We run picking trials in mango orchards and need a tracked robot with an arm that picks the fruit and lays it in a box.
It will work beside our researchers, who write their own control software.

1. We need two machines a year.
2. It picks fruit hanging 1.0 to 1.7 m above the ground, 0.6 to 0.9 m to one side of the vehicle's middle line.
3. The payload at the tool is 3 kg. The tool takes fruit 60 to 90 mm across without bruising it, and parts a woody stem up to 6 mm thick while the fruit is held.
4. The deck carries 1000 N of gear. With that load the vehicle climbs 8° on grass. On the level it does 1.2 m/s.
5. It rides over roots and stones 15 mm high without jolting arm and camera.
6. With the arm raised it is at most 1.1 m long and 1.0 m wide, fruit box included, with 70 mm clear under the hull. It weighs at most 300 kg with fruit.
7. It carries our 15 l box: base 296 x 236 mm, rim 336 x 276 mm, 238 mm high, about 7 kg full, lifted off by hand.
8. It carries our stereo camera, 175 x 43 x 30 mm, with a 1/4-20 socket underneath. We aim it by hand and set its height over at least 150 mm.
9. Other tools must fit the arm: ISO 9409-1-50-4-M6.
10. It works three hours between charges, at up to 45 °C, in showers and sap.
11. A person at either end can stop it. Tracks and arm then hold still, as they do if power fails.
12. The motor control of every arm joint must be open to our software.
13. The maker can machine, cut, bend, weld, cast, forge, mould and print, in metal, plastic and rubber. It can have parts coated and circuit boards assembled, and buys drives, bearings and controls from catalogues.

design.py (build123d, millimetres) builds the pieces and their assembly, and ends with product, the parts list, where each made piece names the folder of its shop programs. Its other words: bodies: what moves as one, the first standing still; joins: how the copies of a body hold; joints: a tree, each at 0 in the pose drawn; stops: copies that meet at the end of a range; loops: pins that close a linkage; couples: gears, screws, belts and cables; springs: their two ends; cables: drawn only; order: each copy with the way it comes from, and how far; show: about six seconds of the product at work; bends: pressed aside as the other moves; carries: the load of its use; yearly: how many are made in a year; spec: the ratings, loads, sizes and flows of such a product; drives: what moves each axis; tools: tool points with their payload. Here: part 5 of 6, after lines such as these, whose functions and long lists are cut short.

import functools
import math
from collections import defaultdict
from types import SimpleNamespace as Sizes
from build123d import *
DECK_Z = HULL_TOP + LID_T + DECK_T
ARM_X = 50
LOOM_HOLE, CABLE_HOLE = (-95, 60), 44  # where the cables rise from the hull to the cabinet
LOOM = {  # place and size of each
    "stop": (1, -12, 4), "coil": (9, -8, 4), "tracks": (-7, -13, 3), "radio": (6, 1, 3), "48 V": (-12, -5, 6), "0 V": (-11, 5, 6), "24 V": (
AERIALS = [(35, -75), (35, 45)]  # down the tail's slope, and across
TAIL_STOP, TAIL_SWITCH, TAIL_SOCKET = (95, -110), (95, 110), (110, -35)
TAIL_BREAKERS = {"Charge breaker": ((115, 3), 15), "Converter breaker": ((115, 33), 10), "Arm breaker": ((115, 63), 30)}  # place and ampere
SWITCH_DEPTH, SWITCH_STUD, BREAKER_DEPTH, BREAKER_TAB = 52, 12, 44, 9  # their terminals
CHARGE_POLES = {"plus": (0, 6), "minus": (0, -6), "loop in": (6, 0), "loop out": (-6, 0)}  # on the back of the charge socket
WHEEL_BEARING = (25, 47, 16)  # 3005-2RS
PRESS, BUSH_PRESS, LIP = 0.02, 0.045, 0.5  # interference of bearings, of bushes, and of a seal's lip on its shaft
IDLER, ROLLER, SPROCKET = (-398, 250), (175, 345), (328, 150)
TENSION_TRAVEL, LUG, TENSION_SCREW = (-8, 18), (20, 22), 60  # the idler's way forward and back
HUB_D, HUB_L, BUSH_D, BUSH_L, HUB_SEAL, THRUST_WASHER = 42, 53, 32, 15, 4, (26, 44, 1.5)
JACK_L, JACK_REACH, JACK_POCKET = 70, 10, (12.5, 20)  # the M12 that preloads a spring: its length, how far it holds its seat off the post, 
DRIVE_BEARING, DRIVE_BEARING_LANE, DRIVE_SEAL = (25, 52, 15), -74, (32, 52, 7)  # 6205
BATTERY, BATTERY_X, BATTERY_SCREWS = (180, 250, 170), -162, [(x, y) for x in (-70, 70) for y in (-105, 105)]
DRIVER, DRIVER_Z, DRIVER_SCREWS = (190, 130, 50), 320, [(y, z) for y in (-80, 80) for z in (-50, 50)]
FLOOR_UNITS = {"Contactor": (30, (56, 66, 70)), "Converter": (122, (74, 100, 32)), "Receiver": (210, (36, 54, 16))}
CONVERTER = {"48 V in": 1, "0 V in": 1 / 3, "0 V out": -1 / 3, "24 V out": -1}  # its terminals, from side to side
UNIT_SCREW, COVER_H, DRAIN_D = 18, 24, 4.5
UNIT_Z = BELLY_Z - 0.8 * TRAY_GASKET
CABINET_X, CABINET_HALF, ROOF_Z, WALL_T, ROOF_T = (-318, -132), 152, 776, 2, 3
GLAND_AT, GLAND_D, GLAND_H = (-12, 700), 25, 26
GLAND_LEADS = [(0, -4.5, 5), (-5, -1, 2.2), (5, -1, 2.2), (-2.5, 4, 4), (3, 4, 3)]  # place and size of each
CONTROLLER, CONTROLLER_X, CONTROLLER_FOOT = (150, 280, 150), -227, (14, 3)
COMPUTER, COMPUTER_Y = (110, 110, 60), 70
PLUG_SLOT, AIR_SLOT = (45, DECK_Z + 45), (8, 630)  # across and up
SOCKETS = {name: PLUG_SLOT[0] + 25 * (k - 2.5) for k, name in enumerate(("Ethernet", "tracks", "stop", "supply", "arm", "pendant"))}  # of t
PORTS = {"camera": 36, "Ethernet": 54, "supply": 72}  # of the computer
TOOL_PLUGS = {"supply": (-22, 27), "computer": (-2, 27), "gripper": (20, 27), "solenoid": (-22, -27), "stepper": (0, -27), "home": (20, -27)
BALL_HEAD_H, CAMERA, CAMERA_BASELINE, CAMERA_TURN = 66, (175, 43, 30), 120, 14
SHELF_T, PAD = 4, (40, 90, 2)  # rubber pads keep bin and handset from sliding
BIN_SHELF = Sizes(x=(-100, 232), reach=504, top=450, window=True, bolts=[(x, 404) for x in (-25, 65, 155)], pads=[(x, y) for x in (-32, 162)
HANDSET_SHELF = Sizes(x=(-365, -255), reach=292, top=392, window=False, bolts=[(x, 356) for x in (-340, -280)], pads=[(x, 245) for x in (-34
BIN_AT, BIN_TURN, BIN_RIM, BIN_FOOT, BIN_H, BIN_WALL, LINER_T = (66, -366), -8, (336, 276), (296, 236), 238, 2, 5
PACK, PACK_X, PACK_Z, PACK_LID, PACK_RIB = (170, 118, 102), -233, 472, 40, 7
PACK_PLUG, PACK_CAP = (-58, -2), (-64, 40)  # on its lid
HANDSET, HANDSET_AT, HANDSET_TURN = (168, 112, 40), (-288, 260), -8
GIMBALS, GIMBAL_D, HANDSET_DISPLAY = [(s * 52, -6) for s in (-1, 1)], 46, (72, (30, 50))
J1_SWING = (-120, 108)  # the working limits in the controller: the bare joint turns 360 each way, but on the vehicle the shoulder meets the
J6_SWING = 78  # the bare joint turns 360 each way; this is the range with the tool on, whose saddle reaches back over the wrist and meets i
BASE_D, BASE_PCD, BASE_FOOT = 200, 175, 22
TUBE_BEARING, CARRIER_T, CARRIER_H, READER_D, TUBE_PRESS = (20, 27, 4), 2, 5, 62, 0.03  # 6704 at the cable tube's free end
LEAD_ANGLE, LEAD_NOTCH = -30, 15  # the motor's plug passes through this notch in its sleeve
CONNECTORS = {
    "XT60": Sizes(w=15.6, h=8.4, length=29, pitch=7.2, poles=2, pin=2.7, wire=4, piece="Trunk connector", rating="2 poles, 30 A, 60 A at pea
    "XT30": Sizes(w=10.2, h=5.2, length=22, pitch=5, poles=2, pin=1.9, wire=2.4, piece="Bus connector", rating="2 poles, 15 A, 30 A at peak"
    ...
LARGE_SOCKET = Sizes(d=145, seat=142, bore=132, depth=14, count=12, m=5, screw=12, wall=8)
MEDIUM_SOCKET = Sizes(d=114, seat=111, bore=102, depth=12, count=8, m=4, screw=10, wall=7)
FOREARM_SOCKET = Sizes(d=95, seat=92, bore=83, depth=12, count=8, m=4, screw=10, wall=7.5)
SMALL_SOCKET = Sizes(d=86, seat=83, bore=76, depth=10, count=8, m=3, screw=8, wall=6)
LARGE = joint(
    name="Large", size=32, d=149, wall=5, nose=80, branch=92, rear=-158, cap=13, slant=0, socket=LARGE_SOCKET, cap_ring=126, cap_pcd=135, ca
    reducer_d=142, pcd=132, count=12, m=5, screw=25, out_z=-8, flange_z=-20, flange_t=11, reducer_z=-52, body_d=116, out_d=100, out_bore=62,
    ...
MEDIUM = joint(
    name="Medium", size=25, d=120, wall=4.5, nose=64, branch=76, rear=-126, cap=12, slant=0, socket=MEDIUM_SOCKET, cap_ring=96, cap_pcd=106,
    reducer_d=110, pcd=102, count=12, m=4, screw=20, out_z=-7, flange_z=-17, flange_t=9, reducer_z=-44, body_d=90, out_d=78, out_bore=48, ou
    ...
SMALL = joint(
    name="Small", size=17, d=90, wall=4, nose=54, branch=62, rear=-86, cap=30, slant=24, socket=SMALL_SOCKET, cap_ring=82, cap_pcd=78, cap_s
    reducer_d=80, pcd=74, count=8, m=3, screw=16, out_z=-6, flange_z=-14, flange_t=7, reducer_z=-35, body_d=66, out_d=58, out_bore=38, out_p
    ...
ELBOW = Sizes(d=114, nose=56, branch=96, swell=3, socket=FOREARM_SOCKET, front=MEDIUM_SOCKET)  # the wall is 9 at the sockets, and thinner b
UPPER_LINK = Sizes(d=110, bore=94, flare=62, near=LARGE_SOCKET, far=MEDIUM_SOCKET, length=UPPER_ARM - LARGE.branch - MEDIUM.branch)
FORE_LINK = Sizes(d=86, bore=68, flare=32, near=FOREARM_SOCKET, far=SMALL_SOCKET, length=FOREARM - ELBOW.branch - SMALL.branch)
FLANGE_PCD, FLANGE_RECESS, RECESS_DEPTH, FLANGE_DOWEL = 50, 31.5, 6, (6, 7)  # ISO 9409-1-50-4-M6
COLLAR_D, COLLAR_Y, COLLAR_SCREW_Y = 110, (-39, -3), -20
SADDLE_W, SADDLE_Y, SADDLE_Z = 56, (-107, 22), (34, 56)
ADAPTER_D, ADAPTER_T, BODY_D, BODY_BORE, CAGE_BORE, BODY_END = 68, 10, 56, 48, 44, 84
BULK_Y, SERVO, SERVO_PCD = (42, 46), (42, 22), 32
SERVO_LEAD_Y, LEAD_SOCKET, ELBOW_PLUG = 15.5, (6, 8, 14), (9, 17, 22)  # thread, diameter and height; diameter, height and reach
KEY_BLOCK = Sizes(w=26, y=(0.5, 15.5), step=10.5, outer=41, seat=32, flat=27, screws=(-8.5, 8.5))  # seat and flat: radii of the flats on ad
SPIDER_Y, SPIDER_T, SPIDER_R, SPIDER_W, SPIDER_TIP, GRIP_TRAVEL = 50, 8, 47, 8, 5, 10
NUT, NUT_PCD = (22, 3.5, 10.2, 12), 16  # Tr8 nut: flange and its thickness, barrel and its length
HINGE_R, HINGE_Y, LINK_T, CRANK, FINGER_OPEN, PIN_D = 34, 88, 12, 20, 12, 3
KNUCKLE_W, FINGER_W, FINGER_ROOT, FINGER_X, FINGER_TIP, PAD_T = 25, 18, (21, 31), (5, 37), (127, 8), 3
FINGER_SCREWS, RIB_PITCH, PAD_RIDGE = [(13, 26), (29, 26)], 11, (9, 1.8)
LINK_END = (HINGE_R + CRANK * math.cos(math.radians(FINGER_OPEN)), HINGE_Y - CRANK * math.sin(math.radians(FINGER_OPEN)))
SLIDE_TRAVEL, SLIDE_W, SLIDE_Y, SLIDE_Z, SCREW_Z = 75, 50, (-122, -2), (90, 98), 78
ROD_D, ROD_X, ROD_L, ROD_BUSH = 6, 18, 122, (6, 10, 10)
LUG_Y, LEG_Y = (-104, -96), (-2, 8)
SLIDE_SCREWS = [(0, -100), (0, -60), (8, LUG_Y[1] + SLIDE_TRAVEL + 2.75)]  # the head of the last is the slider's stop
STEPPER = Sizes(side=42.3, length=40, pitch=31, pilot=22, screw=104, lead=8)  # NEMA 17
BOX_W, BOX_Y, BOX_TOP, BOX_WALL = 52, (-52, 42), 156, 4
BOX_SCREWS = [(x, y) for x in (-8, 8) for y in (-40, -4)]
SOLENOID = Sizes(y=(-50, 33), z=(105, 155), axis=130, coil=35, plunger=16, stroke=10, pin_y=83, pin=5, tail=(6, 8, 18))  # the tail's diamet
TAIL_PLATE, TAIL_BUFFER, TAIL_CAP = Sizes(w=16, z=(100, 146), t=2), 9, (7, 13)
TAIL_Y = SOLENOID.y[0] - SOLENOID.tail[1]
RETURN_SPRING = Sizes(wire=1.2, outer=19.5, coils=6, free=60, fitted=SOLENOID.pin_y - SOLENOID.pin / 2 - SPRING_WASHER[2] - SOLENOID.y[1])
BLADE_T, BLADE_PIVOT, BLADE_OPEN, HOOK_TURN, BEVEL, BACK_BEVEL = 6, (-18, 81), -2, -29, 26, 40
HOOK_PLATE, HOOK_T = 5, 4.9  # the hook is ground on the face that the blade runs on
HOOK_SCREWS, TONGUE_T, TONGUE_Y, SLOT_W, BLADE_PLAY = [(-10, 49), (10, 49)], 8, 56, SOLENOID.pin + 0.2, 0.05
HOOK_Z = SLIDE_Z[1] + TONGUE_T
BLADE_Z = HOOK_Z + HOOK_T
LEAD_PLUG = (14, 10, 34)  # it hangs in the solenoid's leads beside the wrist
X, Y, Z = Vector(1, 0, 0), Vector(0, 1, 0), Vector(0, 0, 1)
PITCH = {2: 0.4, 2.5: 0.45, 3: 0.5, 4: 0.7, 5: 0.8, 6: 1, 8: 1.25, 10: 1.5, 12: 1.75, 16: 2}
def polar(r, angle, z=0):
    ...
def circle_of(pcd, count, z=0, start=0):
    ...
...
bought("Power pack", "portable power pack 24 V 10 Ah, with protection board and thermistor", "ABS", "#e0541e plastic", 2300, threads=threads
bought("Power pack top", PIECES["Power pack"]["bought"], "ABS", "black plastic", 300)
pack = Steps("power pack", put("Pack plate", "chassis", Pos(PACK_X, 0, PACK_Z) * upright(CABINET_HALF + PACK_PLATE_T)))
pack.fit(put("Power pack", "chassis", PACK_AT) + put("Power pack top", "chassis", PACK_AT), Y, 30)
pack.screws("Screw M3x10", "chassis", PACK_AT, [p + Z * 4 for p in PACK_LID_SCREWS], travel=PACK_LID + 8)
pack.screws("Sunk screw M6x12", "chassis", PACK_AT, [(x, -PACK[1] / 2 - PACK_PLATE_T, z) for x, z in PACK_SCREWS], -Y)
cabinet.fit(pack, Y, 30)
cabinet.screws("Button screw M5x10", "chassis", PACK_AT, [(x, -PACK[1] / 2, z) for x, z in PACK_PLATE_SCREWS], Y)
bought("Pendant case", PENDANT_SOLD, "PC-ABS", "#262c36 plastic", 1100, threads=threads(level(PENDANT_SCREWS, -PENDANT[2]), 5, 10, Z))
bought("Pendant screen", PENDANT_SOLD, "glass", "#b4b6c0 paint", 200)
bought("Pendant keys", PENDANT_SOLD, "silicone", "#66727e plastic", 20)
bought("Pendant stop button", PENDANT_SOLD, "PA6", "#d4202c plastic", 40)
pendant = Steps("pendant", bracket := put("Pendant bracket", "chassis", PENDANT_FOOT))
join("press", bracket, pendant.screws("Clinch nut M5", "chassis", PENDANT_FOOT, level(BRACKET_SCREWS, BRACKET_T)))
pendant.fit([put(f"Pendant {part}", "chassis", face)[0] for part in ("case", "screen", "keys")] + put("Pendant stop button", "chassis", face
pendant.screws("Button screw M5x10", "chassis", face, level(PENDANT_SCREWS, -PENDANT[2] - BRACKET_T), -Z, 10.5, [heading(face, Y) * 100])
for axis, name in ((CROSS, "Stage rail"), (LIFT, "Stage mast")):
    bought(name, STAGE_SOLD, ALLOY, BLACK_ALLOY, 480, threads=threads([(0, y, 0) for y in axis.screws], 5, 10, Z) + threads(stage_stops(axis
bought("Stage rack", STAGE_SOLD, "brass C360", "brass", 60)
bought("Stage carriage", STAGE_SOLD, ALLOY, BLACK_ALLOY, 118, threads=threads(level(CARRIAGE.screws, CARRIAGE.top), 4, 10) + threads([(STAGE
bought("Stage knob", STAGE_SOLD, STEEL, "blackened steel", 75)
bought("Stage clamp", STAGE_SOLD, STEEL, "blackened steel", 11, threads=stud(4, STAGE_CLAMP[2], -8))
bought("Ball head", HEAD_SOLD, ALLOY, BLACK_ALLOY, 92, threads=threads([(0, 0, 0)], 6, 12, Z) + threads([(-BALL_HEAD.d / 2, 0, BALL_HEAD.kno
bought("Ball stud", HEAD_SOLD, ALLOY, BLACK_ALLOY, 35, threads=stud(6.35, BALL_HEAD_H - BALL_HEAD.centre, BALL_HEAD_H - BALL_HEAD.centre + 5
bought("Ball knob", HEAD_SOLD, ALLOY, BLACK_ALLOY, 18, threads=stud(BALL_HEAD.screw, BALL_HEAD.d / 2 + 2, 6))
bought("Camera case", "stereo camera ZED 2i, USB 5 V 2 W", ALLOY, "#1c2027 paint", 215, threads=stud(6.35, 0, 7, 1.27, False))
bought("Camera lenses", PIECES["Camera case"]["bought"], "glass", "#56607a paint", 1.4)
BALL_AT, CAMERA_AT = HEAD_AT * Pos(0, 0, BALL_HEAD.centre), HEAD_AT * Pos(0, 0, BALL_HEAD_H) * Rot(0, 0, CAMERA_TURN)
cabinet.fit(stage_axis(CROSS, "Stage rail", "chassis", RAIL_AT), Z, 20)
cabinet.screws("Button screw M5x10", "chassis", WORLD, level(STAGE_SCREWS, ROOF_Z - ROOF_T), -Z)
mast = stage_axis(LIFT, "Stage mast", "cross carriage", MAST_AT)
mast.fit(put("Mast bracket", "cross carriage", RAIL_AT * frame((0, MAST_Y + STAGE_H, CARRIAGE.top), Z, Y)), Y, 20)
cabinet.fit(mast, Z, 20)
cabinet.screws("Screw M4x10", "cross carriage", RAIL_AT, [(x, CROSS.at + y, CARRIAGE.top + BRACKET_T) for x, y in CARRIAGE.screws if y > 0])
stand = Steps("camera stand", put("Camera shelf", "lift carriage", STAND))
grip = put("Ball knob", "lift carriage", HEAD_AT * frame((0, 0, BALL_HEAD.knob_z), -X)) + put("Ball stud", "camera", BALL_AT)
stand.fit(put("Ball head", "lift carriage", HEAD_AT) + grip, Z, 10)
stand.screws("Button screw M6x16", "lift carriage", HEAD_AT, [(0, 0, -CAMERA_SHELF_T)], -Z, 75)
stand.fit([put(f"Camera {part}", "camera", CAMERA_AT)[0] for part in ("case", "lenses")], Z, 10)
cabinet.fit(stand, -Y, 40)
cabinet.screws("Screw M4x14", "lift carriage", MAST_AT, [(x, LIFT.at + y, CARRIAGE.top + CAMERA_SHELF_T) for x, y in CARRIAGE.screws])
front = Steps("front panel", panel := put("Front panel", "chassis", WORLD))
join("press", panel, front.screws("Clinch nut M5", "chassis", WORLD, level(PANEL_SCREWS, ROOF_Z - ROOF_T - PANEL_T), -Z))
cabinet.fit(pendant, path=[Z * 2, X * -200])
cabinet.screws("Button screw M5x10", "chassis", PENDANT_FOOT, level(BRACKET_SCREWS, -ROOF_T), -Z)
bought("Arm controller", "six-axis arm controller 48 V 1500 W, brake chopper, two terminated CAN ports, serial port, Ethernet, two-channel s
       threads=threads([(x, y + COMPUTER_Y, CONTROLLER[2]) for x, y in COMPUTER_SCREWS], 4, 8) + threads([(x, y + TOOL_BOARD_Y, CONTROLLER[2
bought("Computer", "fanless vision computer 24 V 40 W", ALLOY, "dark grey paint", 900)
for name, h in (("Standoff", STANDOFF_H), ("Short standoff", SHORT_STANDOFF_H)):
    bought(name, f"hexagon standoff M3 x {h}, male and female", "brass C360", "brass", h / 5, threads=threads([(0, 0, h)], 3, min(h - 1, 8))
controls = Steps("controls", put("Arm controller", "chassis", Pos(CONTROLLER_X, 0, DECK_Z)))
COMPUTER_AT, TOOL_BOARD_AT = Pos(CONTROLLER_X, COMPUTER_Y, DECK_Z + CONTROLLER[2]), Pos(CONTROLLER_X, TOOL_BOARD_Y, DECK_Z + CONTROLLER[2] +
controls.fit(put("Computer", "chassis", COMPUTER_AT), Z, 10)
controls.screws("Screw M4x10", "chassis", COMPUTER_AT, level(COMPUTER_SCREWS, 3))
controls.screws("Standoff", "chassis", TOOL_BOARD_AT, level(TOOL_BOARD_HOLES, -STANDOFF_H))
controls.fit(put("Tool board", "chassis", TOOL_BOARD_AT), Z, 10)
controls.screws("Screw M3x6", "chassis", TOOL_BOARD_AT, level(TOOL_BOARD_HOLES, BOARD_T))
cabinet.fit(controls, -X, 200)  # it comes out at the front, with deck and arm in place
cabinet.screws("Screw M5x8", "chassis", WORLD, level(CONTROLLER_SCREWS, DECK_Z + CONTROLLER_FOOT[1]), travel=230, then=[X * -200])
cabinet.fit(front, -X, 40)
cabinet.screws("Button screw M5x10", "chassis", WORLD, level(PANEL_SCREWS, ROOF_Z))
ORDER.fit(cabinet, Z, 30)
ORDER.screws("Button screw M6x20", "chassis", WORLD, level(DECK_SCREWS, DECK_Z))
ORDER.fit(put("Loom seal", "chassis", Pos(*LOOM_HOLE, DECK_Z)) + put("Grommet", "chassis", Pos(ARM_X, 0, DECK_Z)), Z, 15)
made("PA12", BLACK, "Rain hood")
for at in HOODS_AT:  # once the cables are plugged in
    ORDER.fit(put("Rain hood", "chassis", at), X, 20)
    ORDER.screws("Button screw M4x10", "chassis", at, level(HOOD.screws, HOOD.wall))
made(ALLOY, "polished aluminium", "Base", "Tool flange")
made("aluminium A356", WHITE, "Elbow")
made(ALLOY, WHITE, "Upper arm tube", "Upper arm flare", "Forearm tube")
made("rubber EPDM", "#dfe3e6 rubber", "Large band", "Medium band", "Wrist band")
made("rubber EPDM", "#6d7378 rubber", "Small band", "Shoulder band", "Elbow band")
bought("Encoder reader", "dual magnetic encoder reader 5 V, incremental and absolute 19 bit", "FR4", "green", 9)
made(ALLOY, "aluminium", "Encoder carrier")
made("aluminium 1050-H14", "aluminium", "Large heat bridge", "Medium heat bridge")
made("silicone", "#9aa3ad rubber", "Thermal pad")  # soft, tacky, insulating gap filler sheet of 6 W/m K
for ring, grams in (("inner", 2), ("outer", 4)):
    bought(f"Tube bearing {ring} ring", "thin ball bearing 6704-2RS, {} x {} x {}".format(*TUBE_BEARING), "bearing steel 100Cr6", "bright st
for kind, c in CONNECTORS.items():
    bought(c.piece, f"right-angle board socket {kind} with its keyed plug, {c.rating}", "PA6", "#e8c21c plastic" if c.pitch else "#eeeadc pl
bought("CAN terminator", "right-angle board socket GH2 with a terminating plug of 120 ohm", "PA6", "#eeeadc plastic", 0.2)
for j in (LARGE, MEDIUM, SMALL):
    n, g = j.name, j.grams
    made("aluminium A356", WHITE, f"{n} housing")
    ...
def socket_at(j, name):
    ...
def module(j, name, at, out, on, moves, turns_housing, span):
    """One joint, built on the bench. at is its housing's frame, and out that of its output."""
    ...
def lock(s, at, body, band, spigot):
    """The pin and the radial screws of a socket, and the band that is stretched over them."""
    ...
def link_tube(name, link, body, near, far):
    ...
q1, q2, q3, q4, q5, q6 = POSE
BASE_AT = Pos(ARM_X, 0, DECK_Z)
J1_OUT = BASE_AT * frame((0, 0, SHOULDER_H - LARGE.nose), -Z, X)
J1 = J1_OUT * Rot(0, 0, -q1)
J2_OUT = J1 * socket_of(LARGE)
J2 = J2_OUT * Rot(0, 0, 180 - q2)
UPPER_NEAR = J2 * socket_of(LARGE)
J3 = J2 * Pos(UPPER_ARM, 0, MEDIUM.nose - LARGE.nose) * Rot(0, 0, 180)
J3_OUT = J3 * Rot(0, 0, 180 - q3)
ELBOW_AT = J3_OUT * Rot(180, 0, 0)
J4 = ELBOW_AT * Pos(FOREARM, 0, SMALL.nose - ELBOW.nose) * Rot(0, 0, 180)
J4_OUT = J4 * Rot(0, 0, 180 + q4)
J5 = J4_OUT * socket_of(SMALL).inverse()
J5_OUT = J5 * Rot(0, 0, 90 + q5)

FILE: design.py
J6 = J5_OUT * socket_of(SMALL).inverse()
J6_OUT = J6 * Rot(0, 0, 180 - q6)

ORDER.fit(put("Base", "chassis", BASE_AT), Z, 20)
ORDER.screws("Screw M10x35", "chassis", BASE_AT, circle_of(BASE_PCD, 4, 16, 45))
ORDER.fit(module(LARGE, "J1", J1, J1_OUT, "chassis", "shoulder", True, [end - q1 for end in J1_SWING]), Z, 20)
lock(LARGE_SOCKET, J1_OUT, "chassis", "Large band", "Large output flange-1")
ORDER.fit(module(LARGE, "J2", J2, J2_OUT, "shoulder", "upper arm", True, [-360 - q2, 360 - q2]), heading(J2, -Z), 20)
lock(LARGE_SOCKET, J2_OUT, "shoulder", "Large band", "Large output flange-2")
ORDER.fit(link_tube("Upper arm", UPPER_LINK, "upper arm", UPPER_NEAR, J3 * socket_of(MEDIUM)), heading(J2, X), 20)
lock(LARGE_SOCKET, UPPER_NEAR, "upper arm", "Shoulder band", "Upper arm flare-1")
ORDER.fit(module(MEDIUM, "J3", J3, J3_OUT, "upper arm", "forearm", False, [q3 - 160, q3 + 160]), heading(J2, X), 20)
lock(MEDIUM_SOCKET, J3 * socket_of(MEDIUM), "upper arm", "Medium band", "Upper arm tube-1")
ORDER.fit(put("Elbow", "forearm", ELBOW_AT), heading(J3, Z), 20)
lock(MEDIUM_SOCKET, J3_OUT, "forearm", "Medium band", "Medium output flange-1")
ORDER.fit(put("Forearm tube", "forearm", J4 * socket_of(SMALL)), heading(ELBOW_AT, X), 20)
lock(FOREARM_SOCKET, ELBOW_AT * socket_of(ELBOW), "forearm", "Elbow band", "Forearm tube-1")
ORDER.fit(module(SMALL, "J4", J4, J4_OUT, "forearm", "wrist 1", False, [-360 - q4, 360 - q4]), heading(ELBOW_AT, X), 20)
lock(SMALL_SOCKET, J4 * socket_of(SMALL), "forearm", "Wrist band", "Forearm tube-1")
ORDER.fit(module(SMALL, "J5", J5, J5_OUT, "wrist 1", "wrist 2", False, [-360 - q5, 360 - q5]), heading(J4, Z), 20)
lock(SMALL_SOCKET, J4_OUT, "wrist 1", "Wrist band", "Small output flange-1")
ORDER.fit(module(SMALL, "J6", J6, J6_OUT, "wrist 2", "tool", False, [q6 - J6_SWING, q6 + J6_SWING]), heading(J5, Z), 20)
lock(SMALL_SOCKET, J5_OUT, "wrist 2", "Small band", "Small output flange-2")
ORDER.fit(put("Tool flange", "tool", J6_OUT), heading(J6, Z), 20)
lock(SMALL_SOCKET, J6_OUT, "tool", "Small band", "Small output flange-3")

# ---- gripper
GRIPPER = J6_OUT * Pos(0, 0, FLANGE_L) * Rot(0, 0, 45)
TOOL = J6_OUT * frame((0, 0, FLANGE_L), X, Y)
AHEAD, ABOVE = heading(TOOL, Y), heading(TOOL, Z)
made(ALLOY, "aluminium", "Adapter", "Key block", "Knuckle")
made(ALLOY, BLACK_ALLOY, "Gripper body", "Gripper nose", "Spider", "Finger link")
made("TPU", "#1f4f96 plastic", "Finger")
made("rubber NBR", "#d8283a rubber", "Finger pad")  # sheet of 50 Shore A
made("PA12", CREAM, "Saddle", "Solenoid box")
made("PA12", "#dcdcec plastic", "Slide base", "Slider")
made("stainless steel 420", "bright steel", "Blade", "Hook")
made(STAINLESS, "bright steel", "Tail plate")
made("spring steel", "bright steel", "Return spring")
SERVO_SOLD = "geared servo 24 V 15 W with encoder and lead screw Tr8 x 2, 300 N"
bought("Servo case", SERVO_SOLD, ALLOY, "black paint", 130, threads=threads(circle_of(SERVO_PCD, 4, BULK_Y[0], 45), 3, 6))
bought("Servo screw", SERVO_SOLD, STAINLESS, "rolled steel", 17)
bought("Servo nut", SERVO_SOLD, "brass C360", "brass", 14, threads=threads(NUT_SCREWS, 3, NUT[1]))
saddle = Steps("saddle", collar := put("Saddle", "tool", TOOL))
join("press", collar, saddle.screws("Insert M3x5", "tool", TOOL, level(SLIDE_SCREWS, SADDLE_Z[1])))
ORDER.fit(saddle, AHEAD, 115)
for way in COLLAR_WAYS:
    ORDER.screws("Screw M4x20", "tool", TOOL, [way * (COLLAR_D / 2 - 1) + Y * COLLAR_SCREW_Y], way)
bought("Port plug", "blanking plug M8", "brass C360", "nickel", 7, threads=stud(8, 0, -8))
ORDER.screws("Port plug", "tool", TOOL, [(-SMALL_SOCKET.d / 2, COLLAR_SCREW_Y, 0)], -X, 25)
ORDER.fit(put("Pin 6x12", "tool", J6_OUT * Pos(FLANGE_PCD / 2, 0, FLANGE_L - FLANGE_DOWEL[1])), AHEAD, 15)
ORDER.fit(put("Adapter", "tool", GRIPPER), AHEAD, 30)
ORDER.screws("Screw M6x12", "tool", GRIPPER, circle_of(FLANGE_PCD, 4, 3.5))
hand = Steps("gripper", shell := put("Gripper body", "tool", GRIPPER))
servo = put("Servo case", "tool", GRIPPER) + put("Servo screw", "gripper screw", GRIPPER * Pos(0, 0, BULK_Y[0] - 9.8)) + put("Servo nut", "spider", GRIPPER * Pos(0, 0, SPIDER_Y))
hand.fit(servo, -AHEAD, 80)
hand.screws("Screw M3x8", "tool", GRIPPER, circle_of(SERVO_PCD, 4, BULK_Y[1], 45))
spider = hand.fit(put("Spider", "spider", GRIPPER), AHEAD, 40)
hand.screws("Screw M3x12", "spider", GRIPPER * Pos(0, 0, SPIDER_Y + SPIDER_T), NUT_SCREWS)
nose = hand.fit(put("Gripper nose", "tool", GRIPPER), AHEAD, 20)
hand.screws("Screw M3x14", "tool", GRIPPER, NOSE_SCREWS)
hinge("grip", "tool", "spider", GRIPPER * Pos(0, 0, SPIDER_Y), span=[0, GRIP_TRAVEL], kind="slide")
hinge("gripper screw", "tool", "gripper screw", GRIPPER * Pos(0, 0, BULK_Y[0]))
COUPLES.append({"follows": "gripper screw", "drive": "grip", "ratio": -180, "between": servo[1:], "unit": True})
DRIVES.append({"joint": "grip", "by": servo[:2], "rated": 300, "peak": 500, "speed": 10, "brake": False})
STOPS += [{"joint": "grip", "at": 0, "between": spider + shell}, {"joint": "grip", "at": GRIP_TRAVEL, "between": servo[2:] + nose}]
for k in range(4):
    finger, link, plane = f"finger {k + 1}", f"link {k + 1}", GRIPPER * Rot(0, 0, 90 * k) * upright(0)
    root, across = plane * Pos(HINGE_R, HINGE_Y) * Rot(0, 0, -FINGER_OPEN), heading(plane, Z)
    foot = (SPIDER_R, SPIDER_Y + SPIDER_T / 2)
    strut = plane * frame((*foot, 0), Z, Vector(LINK_END) - Vector(foot))
    hand.fit(put("Finger link", link, strut), heading(plane, X), 30)
    join("press", spider, hand.fit(put("Pin 3x12", "spider", strut * Pos(0, 0, -LINK_T / 2)), across, 14))
    digit = Steps(finger, knuckle := put("Knuckle", finger, root))
    soft = Steps(f"soft {finger}", ray := put("Finger", finger, root))
    join("glue", ray, soft.fit(put("Finger pad", finger, root), heading(root, Y), 20))  # contact adhesive
    digit.fit(soft, heading(root, Y), 15)
    digit.screws("Screw M3x25", finger, root, level(FINGER_SCREWS, KNUCKLE_W / 2))
    hand.fit(digit, heading(root, Y), 20)
    join("press", knuckle, hand.fit(put("Pin 3x24", finger, *[root * Pos(x, 0, -12) for x in (0, CRANK)]), across, 26))
    hinge(finger, "tool", finger, root)
    hinge(link, "spider", link, strut)
    LOOPS.append({"between": [link, finger], "at": spot(root, CRANK, 0, 0), "axis": across})
ORDER.fit(hand, AHEAD, 15)
for way in BODY_SCREWS:
    ORDER.screws("Sunk screw M3x8", "tool", GRIPPER, [way * (BODY_D / 2 - 0.2) + Z * BODY_SCREW_Y], way)
ORDER.fit(put("Key block", "tool", GRIPPER), heading(GRIPPER, -X), 15)
ORDER.screws("Sunk screw M3x14", "tool", GRIPPER, key_block_screws(KEY_BLOCK.outer), -X)
bought("Lead socket", f"circular panel socket M{LEAD_SOCKET[0]} with its screwed elbow plug, four poles, 3 A", "brass C360", "nickel", 5, threads=stud(LEAD_SOCKET[0], 0, -5))

bought("Elbow plug", PIECES["Lead socket"]["bought"], "TPE", "black plastic", 3)
SOCKET_AT = GRIPPER * frame((0, BODY_D / 2, SERVO_LEAD_Y), Y, X)
ELBOW_PLUG_AT = SOCKET_AT * Pos(0, 0, LEAD_SOCKET[2])
ORDER.fit(put("Lead socket", "tool", SOCKET_AT) + put("Elbow plug", "tool", ELBOW_PLUG_AT), heading(GRIPPER, Y), 10)

# ---- slide and scissors
STEPPER_SOLD = f"lead screw stepper motor NEMA 17 x 40, Tr8 x {STEPPER.lead}, {STEPPER.screw} long, 1.7 A"
bought("Stepper case", STEPPER_SOLD, "aluminium A380", "aluminium", 54, threads=threads(level(STEPPER_SCREWS, 0), 3, 4.5))
bought("Stepper stator", STEPPER_SOLD, "laminated steel", "black paint", 220)
bought("Stepper screw", STEPPER_SOLD, STAINLESS, "rolled steel", 38)
bought("Stepper nut", STEPPER_SOLD, "brass C360", "brass", 14, threads=threads(NUT_SCREWS, 3, NUT[1]))
bought("Guide rod", f"hardened and ground shaft {ROD_D} x {ROD_L}", "hardened shaft steel", "chrome", 27)
bought("Rod bush", "sintered bronze bush 6 x 10 x 10", "sintered bronze", "bronze", 4)
bought("Home switch", "inductive proximity switch 24 V, 9 x 12 x 6", "PBT-GF30", "black plastic", 4)
SOLENOID_SOLD = "frame pull solenoid 24 V 200 W at 5 % duty, 83 x 44 x 50, plunger 16, stroke 10, 55 N at its start, 140 N at 5 and 200 N at 3 from home, 260 N home"
bought("Solenoid frame", SOLENOID_SOLD, STEEL, "zinc steel", 640, threads=[t for s, y, z in SOLENOID_SCREWS for t in threads([(s * (BOX_W / 2 - BOX_WALL + 0.2), y, z)], 3, 3.5, X * -s)])
bought("Solenoid plunger", SOLENOID_SOLD, STEEL, "nickel", 168, threads=[{"male": True, "d": 4, "pitch": PITCH[4], "from": [0, TAIL_Y, SOLENOID.axis], "to": [0, TAIL_Y - SOLENOID.tail[2], SOLENOID.axis]}])
bought("Tail buffer", f"rubber sleeve {SOLENOID.tail[0]} x {TAIL_BUFFER} x {SOLENOID.tail[1]}, 90 Shore A", "rubber NBR", "black rubber", 0.4)
bought("Tail sleeve", "round threaded sleeve M4, {} x {}".format(*TAIL_CAP), "brass C360", "brass", 2.8, threads=stud(4, 0, TAIL_CAP[1], male=False))
bought("Plunger washer", "support washer DIN 988 16 x 22 x 2", STEEL, "zinc steel", 2.7)
bought("Pivot screw", "precision shoulder screw 6 x 5.5, M5 x 12.5", "stainless steel 420", "bright steel", 5.4, threads=stud(5, 0.5, -12))
bought("Drive pin", "hardened dowel pin ISO 8734, 5 m6 x 36", "bearing steel 100Cr6", "bright steel", 5.5)
stage = Steps("stage", trough := put("Slide base", "tool", TOOL))
for y in BUSH_Y:
    join("glue", trough, stage.fit(put("Rod bush", "tool", *[TOOL * frame((s * ROD_X, y, SCREW_Z), Y) for s in (-1, 1)]), AHEAD, 45))
join("glue", trough, stage.fit(put("Home switch", "tool", TOOL), ABOVE, 30))
ORDER.fit(stage, ABOVE, 10)
ORDER.screws("Sunk screw M3x8", "tool", TOOL, level(SLIDE_SCREWS[:2], SLIDE_FLOOR), travel=50)
STEPPER_AT, NUT_AT = TOOL * STEPPER_FACE, TOOL * frame((0, LUG_Y[0], SCREW_Z), Y, X)
stepper = put("Stepper case", "tool", STEPPER_AT) + put("Stepper screw", "slide screw", STEPPER_AT * Pos(0, 0, -6.8)) + put("Stepper nut", "slider", NUT_AT)
ORDER.fit(stepper + put("Stepper stator", "tool", STEPPER_AT), -AHEAD, 110)
ORDER.screws("Screw M3x8", "tool", STEPPER_AT, level(STEPPER_SCREWS, 5))
carriage = Steps("slider", slider := put("Slider", "slider", TOOL))
join("press", slider, carriage.screws("Insert M3x5", "slider", TOOL, level(BOX_SCREWS, SLIDE_Z[1])))
join("glue", slider, carriage.fit(put("Guide rod", "slider", *[TOOL * frame((s * ROD_X, LEG_Y[1] - 2, SCREW_Z), -Y) for s in (-1, 1)]), -AHEAD, 12))
ORDER.fit(carriage, AHEAD, 125)
ORDER.screws("Screw M3x12", "slider", NUT_AT * Pos(0, 0, LUG_Y[1] - LUG_Y[0]), NUT_SCREWS)
stop = ORDER.screws("Screw M3x8", "tool", TOOL, level(SLIDE_SCREWS[2:], SLIDE_FLOOR), travel=50)
hinge("slide", "tool", "slider", NUT_AT, span=[0, SLIDE_TRAVEL], kind="slide")
hinge("slide screw", "tool", "slide screw", STEPPER_AT)
COUPLES.append({"follows": "slide screw", "drive": "slide", "ratio": -360 / STEPPER.lead, "between": stepper[1:], "unit": True})
DRIVES.append({"joint": "slide", "by": stepper[:2], "rated": 60, "peak": 90, "speed": 80, "brake": False})
STOPS += [{"joint": "slide", "at": 0, "between": slider + trough}, {"joint": "slide", "at": SLIDE_TRAVEL, "between": slider + stop}]
ORDER.fit(put("Solenoid box", "slider", TOOL), ABOVE, 10)
ORDER.screws("Sunk screw M3x8", "slider", TOOL, level(BOX_SCREWS, SLIDE_Z[1] + BOX_WALL))
ORDER.fit(put("Hook", "slider", TOOL * HOOK_AT), AHEAD, 30)
ORDER.screws("Screw M4x20", "slider", TOOL, level(HOOK_SCREWS, BLADE_Z))  # their nuts are tightened last, with the heel pushed against the solenoid
for name, z in (("Washer M4", SLIDE_Z[1]), ("Nut M4", SLIDE_Z[1] - 0.8)):
    ORDER.screws(name, "slider", TOOL, level(HOOK_SCREWS, z), -Z, 9)
BLADE_AT = TOOL * Pos(*BLADE_PIVOT, BLADE_Z) * Rot(0, 0, BLADE_OPEN)
ORDER.fit(put("Blade", "blade", BLADE_AT), ABOVE, 10)
ORDER.screws("Pivot screw", "slider", BLADE_AT)
ORDER.screws("Nut M5", "slider", BLADE_AT, [(0, 0, -HOOK_T)], -Z, 9)
solenoid = put("Solenoid frame", "slider", TOOL) + put("Solenoid plunger", "plunger", TOOL)
COIL_AT = TOOL * frame((0, SOLENOID.y[1], SOLENOID.axis), Y)
puller, TAIL_AT = Steps("solenoid", solenoid), TOOL * frame((0, TAIL_Y, SOLENOID.axis), -Y, X)
cushion = puller.fit(put("Tail buffer", "plunger", TAIL_AT * Pos(0, 0, -SOLENOID.tail[1])), -AHEAD, 30)
for name, z in (("Tail plate", 0), ("Nut M4", TAIL_PLATE.t), ("Tail sleeve", TAIL_PLATE.t + LOCK_NUT[4][2])):
    puller.fit(put(name, "plunger", TAIL_AT * Pos(0, 0, z)), -AHEAD, 22)
ORDER.fit(puller, ABOVE, 60)
spring = ORDER.fit(put("Return spring", "slider", COIL_AT), AHEAD, 50)
ORDER.fit(put("Plunger washer", "plunger", COIL_AT * Pos(0, 0, RETURN_SPRING.fitted)), AHEAD, 15)
for s in (-1, 1):
    ORDER.screws("Screw M3x8", "slider", TOOL, [(s * BOX_W / 2, y, z) for side, y, z in SOLENOID_SCREWS if side == s], X * s)
join("press", solenoid[1:], ORDER.fit(put("Drive pin", "plunger", TOOL * Pos(0, SOLENOID.pin_y, HOOK_Z + 0.3)), ABOVE, 45))
hinge("cut", "slider", "plunger", COIL_AT, -Z, [0, SOLENOID.stroke], "slide")
hinge("blade", "slider", "blade", BLADE_AT)
LOOPS.append({"between": ["blade", "plunger"], "type": "slot", "at": spot(TOOL, 0, SOLENOID.pin_y, BLADE_Z + BLADE_T / 2), "axis": ABOVE, "along": heading(BLADE_AT, DRIVE_PIN.normalized())})
SPRINGS.append({"copy": spring[0], "from": ["slider", COIL_AT.position], "to": ["plunger", spot(COIL_AT, 0, 0, RETURN_SPRING.fitted)]})
DRIVES.append({"joint": "cut", "by": solenoid, "rated": 55, "peak": 260, "speed": 200, "brake": False})
STOPS += [{"joint": "cut", "at": 0, "between": cushion + solenoid[:1]}, {"joint": "cut", "at": SOLENOID.stroke, "between": solenoid}]

# ---- bin and handset
bought("Bin", "clear storage box 15 l with two latches", "PP", "clear", 700)
bought("Bin latches", PIECES["Bin"]["bought"], "PP", "#23272e plastic", 70)
bought("Bin liner", "foam fruit liner 5 mm", "foam", "#e58bb0 foam", 20)
bought("Mangoes", "picked mangoes", "fruit", "#4f8f4a paint", 6000, prop=True)
bought("Handset", "radio handset 2.4 GHz with two sticks", "ABS", "#232a38 plastic", 440)
bought("Handset display", PIECES["Handset"]["bought"], "glass", "#8fa39c paint", 5)
bought("Handset stick", PIECES["Handset"]["bought"], ALLOY, "#c8309a anodised aluminium", 3)
bought("Pad", "self-adhesive non-slip rubber pad {} x {} x {}".format(*PAD), "rubber NBR", "black rubber", 9)
BIN_PLACE = Pos(*BIN_AT, BIN_SHELF.top + PAD[2]) * Rot(0, 0, BIN_TURN)
pads = {}
for name, shelf in (("Bin shelf", BIN_SHELF), ("Handset shelf", HANDSET_SHELF)):
    pads[name] = ORDER.fit(put("Pad", "chassis", *[Pos(*p, shelf.top) for p in shelf.pads]), Z, 10)
    join("glue", [f"{name}-1"], pads[name])
tub = ORDER.fit(put("Bin", "chassis", BIN_PLACE) + put("Bin latches", "chassis", BIN_PLACE), Z, 20)
liner = ORDER.fit(put("Bin liner", "chassis", BIN_PLACE), Z, 250)
join("rests", tub[:1], pads["Bin shelf"])
join("rests", liner, tub[:1])
join("rests", ORDER.fit(put("Mangoes", "chassis", BIN_PLACE * Pos(0, 0, BIN_WALL + LINER_T)), Z, 250), liner)
HANDSET_PLACE = Pos(*HANDSET_AT, HANDSET_SHELF.top + PAD[2]) * Rot(0, 0, HANDSET_TURN)
handset = put("Handset", "chassis", HANDSET_PLACE) + put("Handset display", "chassis", HANDSET_PLACE) + put("Handset stick", "chassis", *[HANDSET_PLACE * Pos(*p, HANDSET[2]) for p in GIMBALS])
join("rests", ORDER.fit(handset, Y, 100)[:1], pads["Handset shelf"])

# ---- wiring
# 48 V, 80 A: battery with its terminal fuse, then the main switch, which leaves every load dead. Three breakers on the tail are reset from outside.
#   Behind the safety contactor lie the track driver (20 A a motor, 50 at peak) and, through the 30 A breaker, the arm controller (30 A, 60 for two seconds).
#   The track driver feeds each motor through one cable, and its Hall sensors and brake through another. Its 45 W of heat go into the bulkhead.
#   The track driver takes its orders from the controller alone, on a CAN line of its own. The receiver reports to the controller, which holds the tracks while the arm is out.
#   The charge socket reaches the battery's side of the main switch through the 15 A breaker: it charges with the key out, and then feeds nothing else.
#   The arm's bus runs from board to board: 4 mm2 and XT60 (30 A, 60 at peak) to J1 and J2, which draw 12 A each and 19 at peak; then through a 15 A fuse on J2's board,
#   1.5 mm2 and XT30 (15 A, 30 at peak) to J3 (7 A, 11) and the wrist (3 A, 4.5 each). CAN runs beside it, ended by 120 ohm in the controller and at J6.
#   Each board drives its motor (1.5 mm2 and MR30, 17 A at peak), switches its brake (24 V by pulses, 0.4 A) and feeds and reads its two encoders (5 V).
# 24 V, 15 A: the converter, from the 10 A breaker. It feeds the receiver and the stop loop, and through the controller's stop relay the tool board,
#   which drives the stepper (1.7 A) and the solenoid (8.3 A for 0.2 s), and through a 2 A fuse feeds the gripper's servo (RS-485) and the home switch, which it reads.
# 24 V, 3 A: the power pack feeds the computer, which feeds the camera (USB, 5 V) and talks to controller (Ethernet) and tool board (serial).
# Stop: the charge socket's interlock, the tail button and the pendant button lie in series with the contactor's coil, in two channels. Without power all brakes close.
# The tool's leads run outside the arm. A bight on the deck pays out for J1 to J3. The loops at the wrist allow J4 and J5 a quarter turn each way from this pose,
#   so the controller's working limits, for jogging too, are set to that while they are tied on; the joints themselves turn as far as their ranges say
# A black or blue cable may have several cores. Those to the trays have a loop of slack
def terminal(name, side):
    x, (_, y, z) = FLOOR_UNITS[name]
    return Vector(x, side * (y / 2 - 12), UNIT_Z + z + 6)


def wire(d, colour, *points):
    cable(d, colour, ("chassis", WORLD, *points))


def through_the_seal(name):
    x, y, _ = LOOM[name]
    return [(LOOM_HOLE[0] + x, LOOM_HOLE[1] + y, DECK_Z + z) for z in (-10, 1, 7, 12)]


def up_the_loom(name):
    x, y, _ = LOOM[name]
    return [(-25, 106 + y / 2, 398), (LOOM_HOLE[0] + x + 16, LOOM_HOLE[1] + y + 9, 416), *through_the_seal(name)]


def off_converter(name):
    return [terminal("Converter", CONVERTER[name]) + Z * rise for rise in (0, 22)]


def switch_stud(side):
    return behind_tail((TAIL_SWITCH[0], TAIL_SWITCH[1] + side * SWITCH_STUD), SWITCH_DEPTH)


def breaker_tab(name, side):
    (down, across), _ = TAIL_BREAKERS[f"{name} breaker"]
    return behind_tail((down + side * BREAKER_TAB, across), BREAKER_DEPTH)


def socket(name, aside=0):
    """From under the low hood to a socket of the controller."""
    face, y, z = CONTROLLER_X + CONTROLLER[0] / 2 + 10, SOCKETS[name] + aside, PLUG_SLOT[1]
    return [(face + 16, y, z - 2), (face, y, z)]


def loom_to_socket(name, plug, aside=0):
    y = (LOOM_HOLE[1] + LOOM[name][1] + SOCKETS[plug] + aside) / 2
    return [(CABINET_X[1] + 24, y, PLUG_SLOT[1] - 16), *socket(plug, aside)]


def port(name):
    """Up into the high hood, so that water drips off outside, and on to the computer."""
    y, z = PORTS[name], AIR_SLOT[1]
    return [(CABINET_X[1] + 20, y, z - 20), (CABINET_X[1], y, z), (CONTROLLER_X + COMPUTER[0] / 2, y, z)]


def charge_pole(name):
    return behind_tail(tuple(Vector(TAIL_SOCKET) + Vector(CHARGE_POLES[name]))[:2], 34)


def behind_tail(point, depth):
    return [spot(TAIL_FACE, *point, -depth - 35), spot(TAIL_FACE, *point, -depth)]


DRIVER_FOOT = DRIVER_Z - DRIVER[1] / 2
for s, colour, end in ((-1, "red", [(-10, -124, 326), (130, 0, 316), (260, 112, 296), *switch_stud(1)]), (1, "black", [(-34, 126, 288), (-42, 108, 225), (-45, 70, 218), (-45, 55, DRIVER_FOOT)])):
    wire(8, colour, (BATTERY_X + 60, s * 30, UNIT_Z + BATTERY[2] + COVER_H), (-104, s * 48, 316), (-104, s * 108, 330), (-66, s * 130, 330), *end)
wire(8, "red", *switch_stud(-1)[::-1], (240, 70, 270), (70, 30, 225), (32, 22, 190), terminal("Contactor", 1))
wire(8, "red", terminal("Contactor", -1), (20, -24, 198), (-28, -28, 222), (-45, -28, DRIVER_FOOT))
for s in (-1, 1):
    for d, x in ((8, 0), (5, 14)):
        wire(d, "black", (-55 + x, s * 84, DRIVER_FOOT), (-25 + x, s * 78, 218 + x), (60, s * 62, 212 + x), (125 + x, s * 64, 204 + x), (142 + x, s * 66, SPROCKET[1] + 20))
for name, side in (("Converter", -1), ("Charge", 1)):
    wire(4, "red", *switch_stud(side)[::-1], *breaker_tab(name, -1))
wire(3, "red", *off_converter("48 V in"), (170, 36, 215), *breaker_tab("Converter", 1))
for name, y in (("0 V in", 40), ("0 V out", 33)):
    wire(3, "black", *off_converter(name), (85, 0, 195), (-20, y - 12, 228), (-45, y, DRIVER_FOOT))
for name, colour in (("24 V out", "red"), ("0 V out", "black")):
    wire(2, colour, *off_converter(name), (170, 0, 150), terminal("Receiver", 1) + Y * (2 if colour == "red" else -2))
wire(3, "blue", (-30, 10, DRIVER_FOOT), (-22, 14, 240), (-2, 40, 250), (2, 94, 350), *up_the_loom("tracks"), *loom_to_socket("tracks", "tracks", -3))  # CAN of the tracks
wire(3, "blue", terminal("Receiver", -1), (200, -12, 150), (110, 20, 260), (30, 92, 370), *up_the_loom("radio"), *loom_to_socket("radio", "tracks", 3))  # the handset's orders
for point in AERIALS:
    wire(2.5, "black", terminal("Receiver", -1), (225, point[1] / 3, 240), *behind_tail(point, 12))
wire(4, "red", *charge_pole("plus")[::-1], *breaker_tab("Charge", 1))
wire(4, "black", *charge_pole("minus")[::-1], (170, -30, 258), (0, -12, 236), (-32, -10, 236), (-45, -10, DRIVER_FOOT))
wire(3, "red", *off_converter("24 V out"), (180, -45, 250), *charge_pole("loop in"))
wire(3, "red", *charge_pole("loop out")[::-1], *behind_tail(TAIL_STOP, 34))
wire(4, "black", *behind_tail(TAIL_STOP, 34)[::-1], (100, -20, 345), (10, 105, 365), *up_the_loom("stop"), *loom_to_socket("stop", "stop", -3))
wire(4, "black", (58, 0, 140), (76, 6, 165), (44, 70, 270), *up_the_loom("coil"), *loom_to_socket("coil", "stop", 3))  # the contactor's coil
wire(6, "red", terminal("Contactor", -1), (44, -18, 205), (220, 45, 252), *breaker_tab("Arm", 1))
wire(6, "red", *breaker_tab("Arm", -1)[::-1], (270, 72, 320), (60, 108, 375), *up_the_loom("48 V"), *loom_to_socket("48 V", "supply", -5))
wire(6, "black", (-45, 25, DRIVER_FOOT), (-15, 45, 228), (8, 104, 300), *up_the_loom("0 V"), *loom_to_socket("0 V", "supply", 5))
wire(4, "red", *off_converter("24 V out"), (90, 45, 265), *up_the_loom("24 V"), *loom_to_socket("24 V", "supply"))
wire(8, "black", (-372, 118, 796), (-378, 160, 748), (-366, 192, 680), (-335, 204, 638), (-260, 204, 616), (-135, 188, 606), (-84, 146, 562), (-62, 118, 504), (-90, 108, 474), (-110, 108, 486), *socket("pendant")[1:])  # pendant
wire(4, "black", spot(PACK_AT, *PACK_PLUG, PACK[2] + 32), (-298, 176, 660), (-150, 164, 680), (-120, 146, 660), (-114, 118, 606), (-110, 90, 592), *port("supply"))  # power pack
cable(4, "black", ("camera", CAMERA_AT, (40, CAMERA[1] / 2, 15), (46, 48, 6)),
      ("chassis", WORLD, (-112, -8, 950), (-70, 28, 838), (-42, 5, 712), (-20, -58, 640), (0, -86, 585), (-40, -98, 535), (-92, -30, 570), (-106, 20, 588), *port("camera")))
wire(5, "blue", *port("Ethernet")[::-1], (-94, 46, 592), (-78, 28, 612), (-62, -8, 662), (-20, -56, 672), (18, -82, 635), (12, -104, 545), (-50, -92, 502), (-72, -40, 476), (-98, -19, 477), *socket("Ethernet"))
plug = lambda name: [spot(TOOL_BOARD_AT, *TOOL_PLUGS[name], z) for z in (34, 10)]
wire(4, "red", (-160, 0, DECK_Z + CONTROLLER[2]), (-170, -8, 645), (-215, -35, 664), *plug("supply"))
wire(3, "black", (-220, 15, 630), (-222, -4, 640), (-222, -25, 660), *plug("computer"))

ARM_JOINTS = [(LARGE, J1, "shoulder", "chassis"), (LARGE, J2, "upper arm", "shoulder"), (MEDIUM, J3, "upper arm", "forearm"), (SMALL, J4, "forearm", "wrist 1"), (SMALL, J5, "wrist 1", "wrist 2"), (SMALL, J6, "wrist 2", "tool")]


def off_the_plug(j, name, pole):
    """Where a wire leaves its plug, and the way it goes. pole counts pitches from the middle."""
    c, at = CONNECTORS[j.board.sockets[name][0]], socket_at(j, name)
    return spot(at, c.length, pole * c.pitch, -c.h / 2), heading(at, X)


def round_the_board(j, name, pole=0):
    """From a plug of the driver board round its edge, toward the motor."""
    (start, way), bend = off_the_plug(j, name, pole), 3 * CONNECTORS[j.board.sockets[name][0]].wire
    run = math.sqrt(j.board.round ** 2 - way.cross(start).Z ** 2) - way.dot(start)
    arc = [start + way * (run - bend + bend * math.sin(a)) + Z * bend * (1 - math.cos(a)) for a in (0, math.pi / 4, math.pi / 2)]
    return [start, *arc[run < bend + 1.5:], arc[-1] + Z * 3]


def bus_wire(j, name, k):
    """Socket, pole and place in the bundle of 48 V (k = -1), the CAN pair (0) and 0 V (1)."""
    return name if k else f"{name.replace('elbow', 'branch')} CAN", k / 2, k * (CONNECTORS[j.board.sockets[name][0]].wire / 2 + 1.2)


def by_branch(n, k, name="branch"):
    j, at, case, _ = ARM_JOINTS[n]
    name, pole, aside = bus_wire(j, name, k)
    return [(case, at, *round_the_board(j, name, pole), (j.sleeve_d / 2 + 5, aside, j.back_z - 5), (j.branch - 12, aside, -j.nose - 2), (j.branch, aside, -j.nose))]


def by_tube(n, k, end=4):
    j, at, case, output = ARM_JOINTS[n]
    name, pole, aside = bus_wire(j, "tube", k)
    (start, way), bend = off_the_plug(j, name, pole), 3 * CONNECTORS[j.board.sockets[name][0]].wire
    line = Z.cross(way) * aside
    arc = [line - way * bend * (1 - math.sin(a)) + Z * (start.Z + bend * (1 - math.cos(a))) for a in (0, math.pi / 4, math.pi / 2)]
    return [(case, at, start, *arc, arc[-1] + Z * 8), (output, at, line - Z * 24, line + Z * end)]


def backward(runs):
    return [(body, at, *points[::-1]) for body, at, *points in runs[::-1]]


for k, colour in zip((-1, 0, 1), ("red", "blue", "black")):  # 48 V, CAN pair, 0 V
    trunk, thin = [CONNECTORS[kind if k else "GH2"].wire for kind in ("XT60", "XT30")]
    aside = 3.2 * k
    start = [*loom_to_socket(colour, "arm", -aside)[::-1], *through_the_seal(colour)[::-1], (-62, 56 + aside, 412), (0, 26 + aside, 400), (ARM_X - 5, 3 + aside, 425), (ARM_X, aside, DECK_Z + 10), (ARM_X, aside, DECK_Z + 60)]
    cable(trunk, colour, ("chassis", WORLD, *start), *backward(by_tube(0, k)))
    cable(trunk, colour, *by_branch(0, k), *backward(by_tube(1, k, -12)))
    cable(thin, colour, *by_branch(1, k, "elbow"), *backward(by_branch(2, k)))
    cable(thin, colour, *by_tube(2, k), ("forearm", ELBOW_AT, (0, aside, -20), (11, aside, -45), (40, aside, -ELBOW.nose), (110, aside, -ELBOW.nose)), *backward(by_branch(3, k)))
    for n in (3, 4):
        cable(thin, colour, *by_tube(n, k, -12), *backward(by_branch(n + 1, k)))
for j, at, case, _ in ARM_JOINTS:
    for k, colour in zip((-1, 0, 1), ("red", "blue", "black")):  # three phases, past the brake and through the sleeve's notch
        outside = max(j.lead_r + 2, j.brake_d / 2 + 2.5)
        down = [polar(r, LEAD_ANGLE, z) + polar(2.1 * k, LEAD_ANGLE + 90) for r, z in ((outside + 1, j.brake_z + 4), (outside, j.back_z), (j.lead_r, j.stack_z - j.winding))]
        cable(CONNECTORS["MR30"].wire, colour, (case, at, *round_the_board(j, "motor", k), *down))
    brake, encoder = [j.board.sockets[name][2] for name in ("brake", "encoder")]
    cable(2, "red", (case, at, *round_the_board(j, "brake"), polar(j.brake_d / 2 + 5, brake, j.brake_z - 2), polar(j.brake_d / 2, brake, j.brake_z + 4)))
    cable(2, "black", (case, at, *round_the_board(j, "encoder")[:-1], polar(j.board.round - 3, encoder, j.reader_z - 1), polar(READER_D / 2, encoder, j.reader_z + 0.8)))

FORE = ELBOW_AT * frame((0, 0, -ELBOW.nose), X, -Z)  # along the forearm
on_forearm = lambda *points: ("forearm", FORE, *[polar(FORE_LINK.d / 2 + gap, angle, along) for gap, angle, along in points])
SLACK = [(-30, 200, 552), (-44, 140, 544), (-5, 130, 505), (110, 134, 476), (235, 128, 461), (288, 80, 459), (250, 38, 459), (185, 72, 459), (110, 106, 459), (10, 108, 461), (-48, 92, 490), (-62, 50, 570)]


def into_cabinet(name, k):
    """A bight on the deck pays out for the whole swing of J1 at full reach; then the gland grips the lead."""
    u, v, _ = GLAND_LEADS[k]
    gripped = [spot(GLAND, u, v, z) for z in (GLAND_H + 8, GLAND_H, -10, -18)]
    return ("chassis", WORLD, *[Vector(p) + Z * 4.5 * k for p in SLACK], spot(GLAND, u + 14, v - 14, 60), *gripped, spot(GLAND, u - 30, v - 8, -55), *plug(name))


cable(2, "black", ("tool", GRIPPER, (0, BODY_D / 2 - 5, SERVO_LEAD_Y), (0, SERVO[0] / 2, SERVO_LEAD_Y + 1.5), (0, SERVO[0] / 2 - 0.4, BULK_Y[0] - SERVO[1] + 0.6)))
cable(5, "black", ("tool", ELBOW_PLUG_AT, *[(ELBOW_PLUG[2] + run, 0, ELBOW_PLUG[1] - ELBOW_PLUG[0] / 2 - 1) for run in (0, 8)]), ("tool", TOOL, (76, 6, -14), (88, -12, -32), (84, -26, -60)), ("wrist 1", J5, (55, 44, -4)), ("forearm", J4, (-17, -65, -39)),
      on_forearm((22, 106, 523), (7, 98, 462), (7, 66, 436), (14, 52, 405)), ("chassis", WORLD, (112, 280, 1077), (96, 292, 859), (55, 272, 640)), into_cabinet("gripper", 0))
over_the_wrist = lambda k: [("wrist 1", J5, (52 + 4 * k, 18 - 2 * k, 2 + 4 * k)), ("forearm", J4, (-42 - 4 * k, 28 + 3 * k, -27), (-42 - 4 * k, 31 + 3 * k, -90), (-36 - 4 * k, 24, -117 - 3 * k), (-10, 6 - 6 * k, -123 - k), (30, -16 - 4 * k, -121 - k)),
                            on_forearm((12 + k, 50 + 4 * k, 510), (4, 60 + 6 * k, 462))]
bought("Lead plug", "keyed in-line plug and socket, two poles, 15 A, held by friction", "PA6", "#5d6b7c plastic", 6)
LEAD_PLUG_AT = J5 * frame((30, 66, -20), Z)
ORDER.fit(put("Lead plug", "wrist 1", LEAD_PLUG_AT), heading(J5, Y), 20)
off_lead_plug = lambda end: ("wrist 1", LEAD_PLUG_AT, *[(0, 0, end * (LEAD_PLUG[2] / 2 + run)) for run in (0, 8)[::-end]])
TO_LEAD_PLUG = [("slider", TOOL, (14, SOLENOID.y[1], 117), (18, 47, 121), (31, 53, 110), (38, 46, 82)), ("tool", TOOL, (54, 30, 56), (78, 2, 28), (74, -34, 0), (63, -24, -38)), off_lead_plug(1)]
for k, colour in enumerate(("red", "blue")):
    cable(2.2, colour, *[(body, at * Pos(2.3 * k, 0, 0), *points) for body, at, *points in TO_LEAD_PLUG])
TOOL_LEADS = {
    "solenoid": [off_lead_plug(-1), ("wrist 1", J5, (47, 51, -107), (62, 67, -152)), on_forearm((88, 110, 491), (44, 97, 445), (13, 58, 428))],
    "stepper": [("tool", TOOL, (0, -158, 104), (6, -150, 121), (22, -116, 120), (33, -74, 96), (42, -50, 58), (60, -50, 14), (66, -84, -22)), *over_the_wrist(0)],
    "home": [("tool", TOOL, (SLIDE_W / 2 - 3, -100, 71), (33, -100, 71), (44, -84, 60), (60, -66, 24), (70, -92, -20)), *over_the_wrist(1)]}
for k, (name, d, colour) in enumerate((("solenoid", 2.2, "red"), ("solenoid", 2.2, "blue"), ("stepper", 4, "black"), ("home", 3, "black"))):
    head = [(body, at * Pos(2.3 * (k == 1), 0, 0), *points) for body, at, *points in TOOL_LEADS[name]]
    cable(d, colour, *head, on_forearm((6, 20 + 2 * k, 436 + 3 * k), (4, 5 * k - 24, 410), (8, 5 * k - 28, 320), (3, 5 * k - 22, 215), (26, 12 * k - 10, 130)), ("chassis", WORLD, (45 + 9 * k, 425 - 8 * k, 850), (12 + 8 * k, 325, 640)), into_cabinet(name, k + 1))
for along in (205, 444):  # twine that ties them on
    cable(2.5, "blue", on_forearm(*[(2.1, 30 * k, along + 0.5 * k) for k in range(25)]))

def copies(name, shape):
    return [place * shape for place in PLACES[name]]


if __name__ == "__main__":
    assembly = Compound(children=[
        *copies("Belly", make_belly()),  # Belly
        *copies("Clinch nut M5", make_clinch_nut(5)),  # Clinch nut M5
        *copies("Bulkhead", make_bulkhead()),  # Bulkhead
        *copies("Hull side left", make_hull_side(BIN_SHELF)),  # Hull side left
        *copies("Bed rail", make_bed_rail()),  # Bed rail
        *copies("Tension lug", make_tension_lug()),  # Tension lug
        *copies("Hull side right", make_hull_side(HANDSET_SHELF)),  # Hull side right
        *copies("Nose panel", make_end_panel(False)),  # Nose panel
        *copies("Tail panel", make_end_panel(True)),  # Tail panel
        *copies("Bin shelf", make_shelf(BIN_SHELF)),  # Bin shelf
        *copies("Bin stop", make_bin_stop()),  # Bin stop
        *copies("Bolt M8x25", make_bolt(8, 25)),  # Bolt M8x25
        *copies("Nut M8", make_nut(8)),  # Nut M8
        *copies("Handset shelf", make_shelf(HANDSET_SHELF)),  # Handset shelf
        *copies("Pivot", make_pivot()),  # Pivot
        *copies("Bolt M12x30", make_bolt(12, 30)),  # Bolt M12x30
        *copies("Spring post", make_spring_post()),  # Spring post
        *copies("Droop stop", make_droop_stop()),  # Droop stop
        *copies("Idler axle", make_idler_axle()),  # Idler axle
        *copies("Idler slide", make_idler_slide()),  # Idler slide
        *copies("Doubler", make_doubler()),  # Doubler
        *copies("Washer M10", make_ring(10.5, 20, 2)),  # Washer M10
        *copies("Bolt M10x40", make_bolt(10, 40)),  # Bolt M10x40
        *copies("Roller axle", make_roller_axle()),  # Roller axle
        *copies("Washer M16", make_ring(17, 30, 3)),  # Washer M16
        *copies("Bolt M16x30", make_bolt(16, 30)),  # Bolt M16x30
        *copies("Thin nut M8", make_thin_nut(8)),  # Thin nut M8
        *copies("Screw M8x60", make_screw(8, TENSION_SCREW)),  # Screw M8x60
        *copies("Gearmotor case", make_gearmotor_case()),  # Gearmotor case
        *copies("Gearmotor output", make_gearmotor_output()),  # Gearmotor output
        *copies("Bearing housing", make_bearing_housing()),  # Bearing housing
        *copies("Drive bearing outer ring", make_outer_ring(DRIVE_BEARING)),  # Drive bearing outer ring
        *copies("Drive bearing inner ring", make_inner_ring(DRIVE_BEARING)),  # Drive bearing inner ring
        *copies("Shaft seal", make_ring(DRIVE_SEAL[0] - LIP, DRIVE_SEAL[1] + LIP / 2, DRIVE_SEAL[2], edge=0.5)),  # Shaft seal
        *copies("Drive shaft", make_drive_shaft()),  # Drive shaft
        *copies("Drive spacer", make_spacer("Drive spacer")),  # Drive spacer
        *copies("Key", make_key()),  # Key
        *copies("Screw M8x35", make_screw(8, 35)),  # Screw M8x35
        *copies("Large washer", make_ring(13, 37, 3)),  # Large washer
        *copies("Patch bolt", make_bolt(12, 20)),  # Patch bolt
        *copies("Star wheel", make_star_wheel()),  # Star wheel
        *copies("Star spacer", make_star_spacer()),  # Star spacer
        *copies("Swing arm", make_swing_arm()),  # Swing arm
        *copies("Swing hub", make_swing_hub()),  # Swing hub
        *copies("Pivot bush", make_ring(WHEEL_BEARING[0] + 0.03, BUSH_D + BUSH_PRESS, BUSH_L, edge=0.4)),  # Pivot bush
        *copies("Pivot seal", make_ring(WHEEL_BEARING[0] - LIP, BUSH_D, HUB_SEAL, edge=0.5)),  # Pivot seal
        *copies("Thrust washer", make_ring(*THRUST_WASHER)),  # Thrust washer
        *copies("Spring seat", make_spring_seat()),  # Spring seat
        *copies("Sunk screw M6x20", make_sunk_screw(6, 20)),  # Sunk screw M6x20
        *copies("Jack seat", make_jack_seat()),  # Jack seat
        *copies("Buffer", make_buffer("Buffer")),  # Buffer
        *copies("Long buffer", make_buffer("Long buffer")),  # Long buffer
        *copies("Bolt M12x70", make_bolt(12, JACK_L)),  # Bolt M12x70
        *copies("Thin nut M12", make_thin_nut(12)),  # Thin nut M12
        *copies("Twin axle", make_road_axle(2 * TWIN_OUT)),  # Twin axle
        *copies("Long spacer", make_spacer("Long spacer")),  # Long spacer
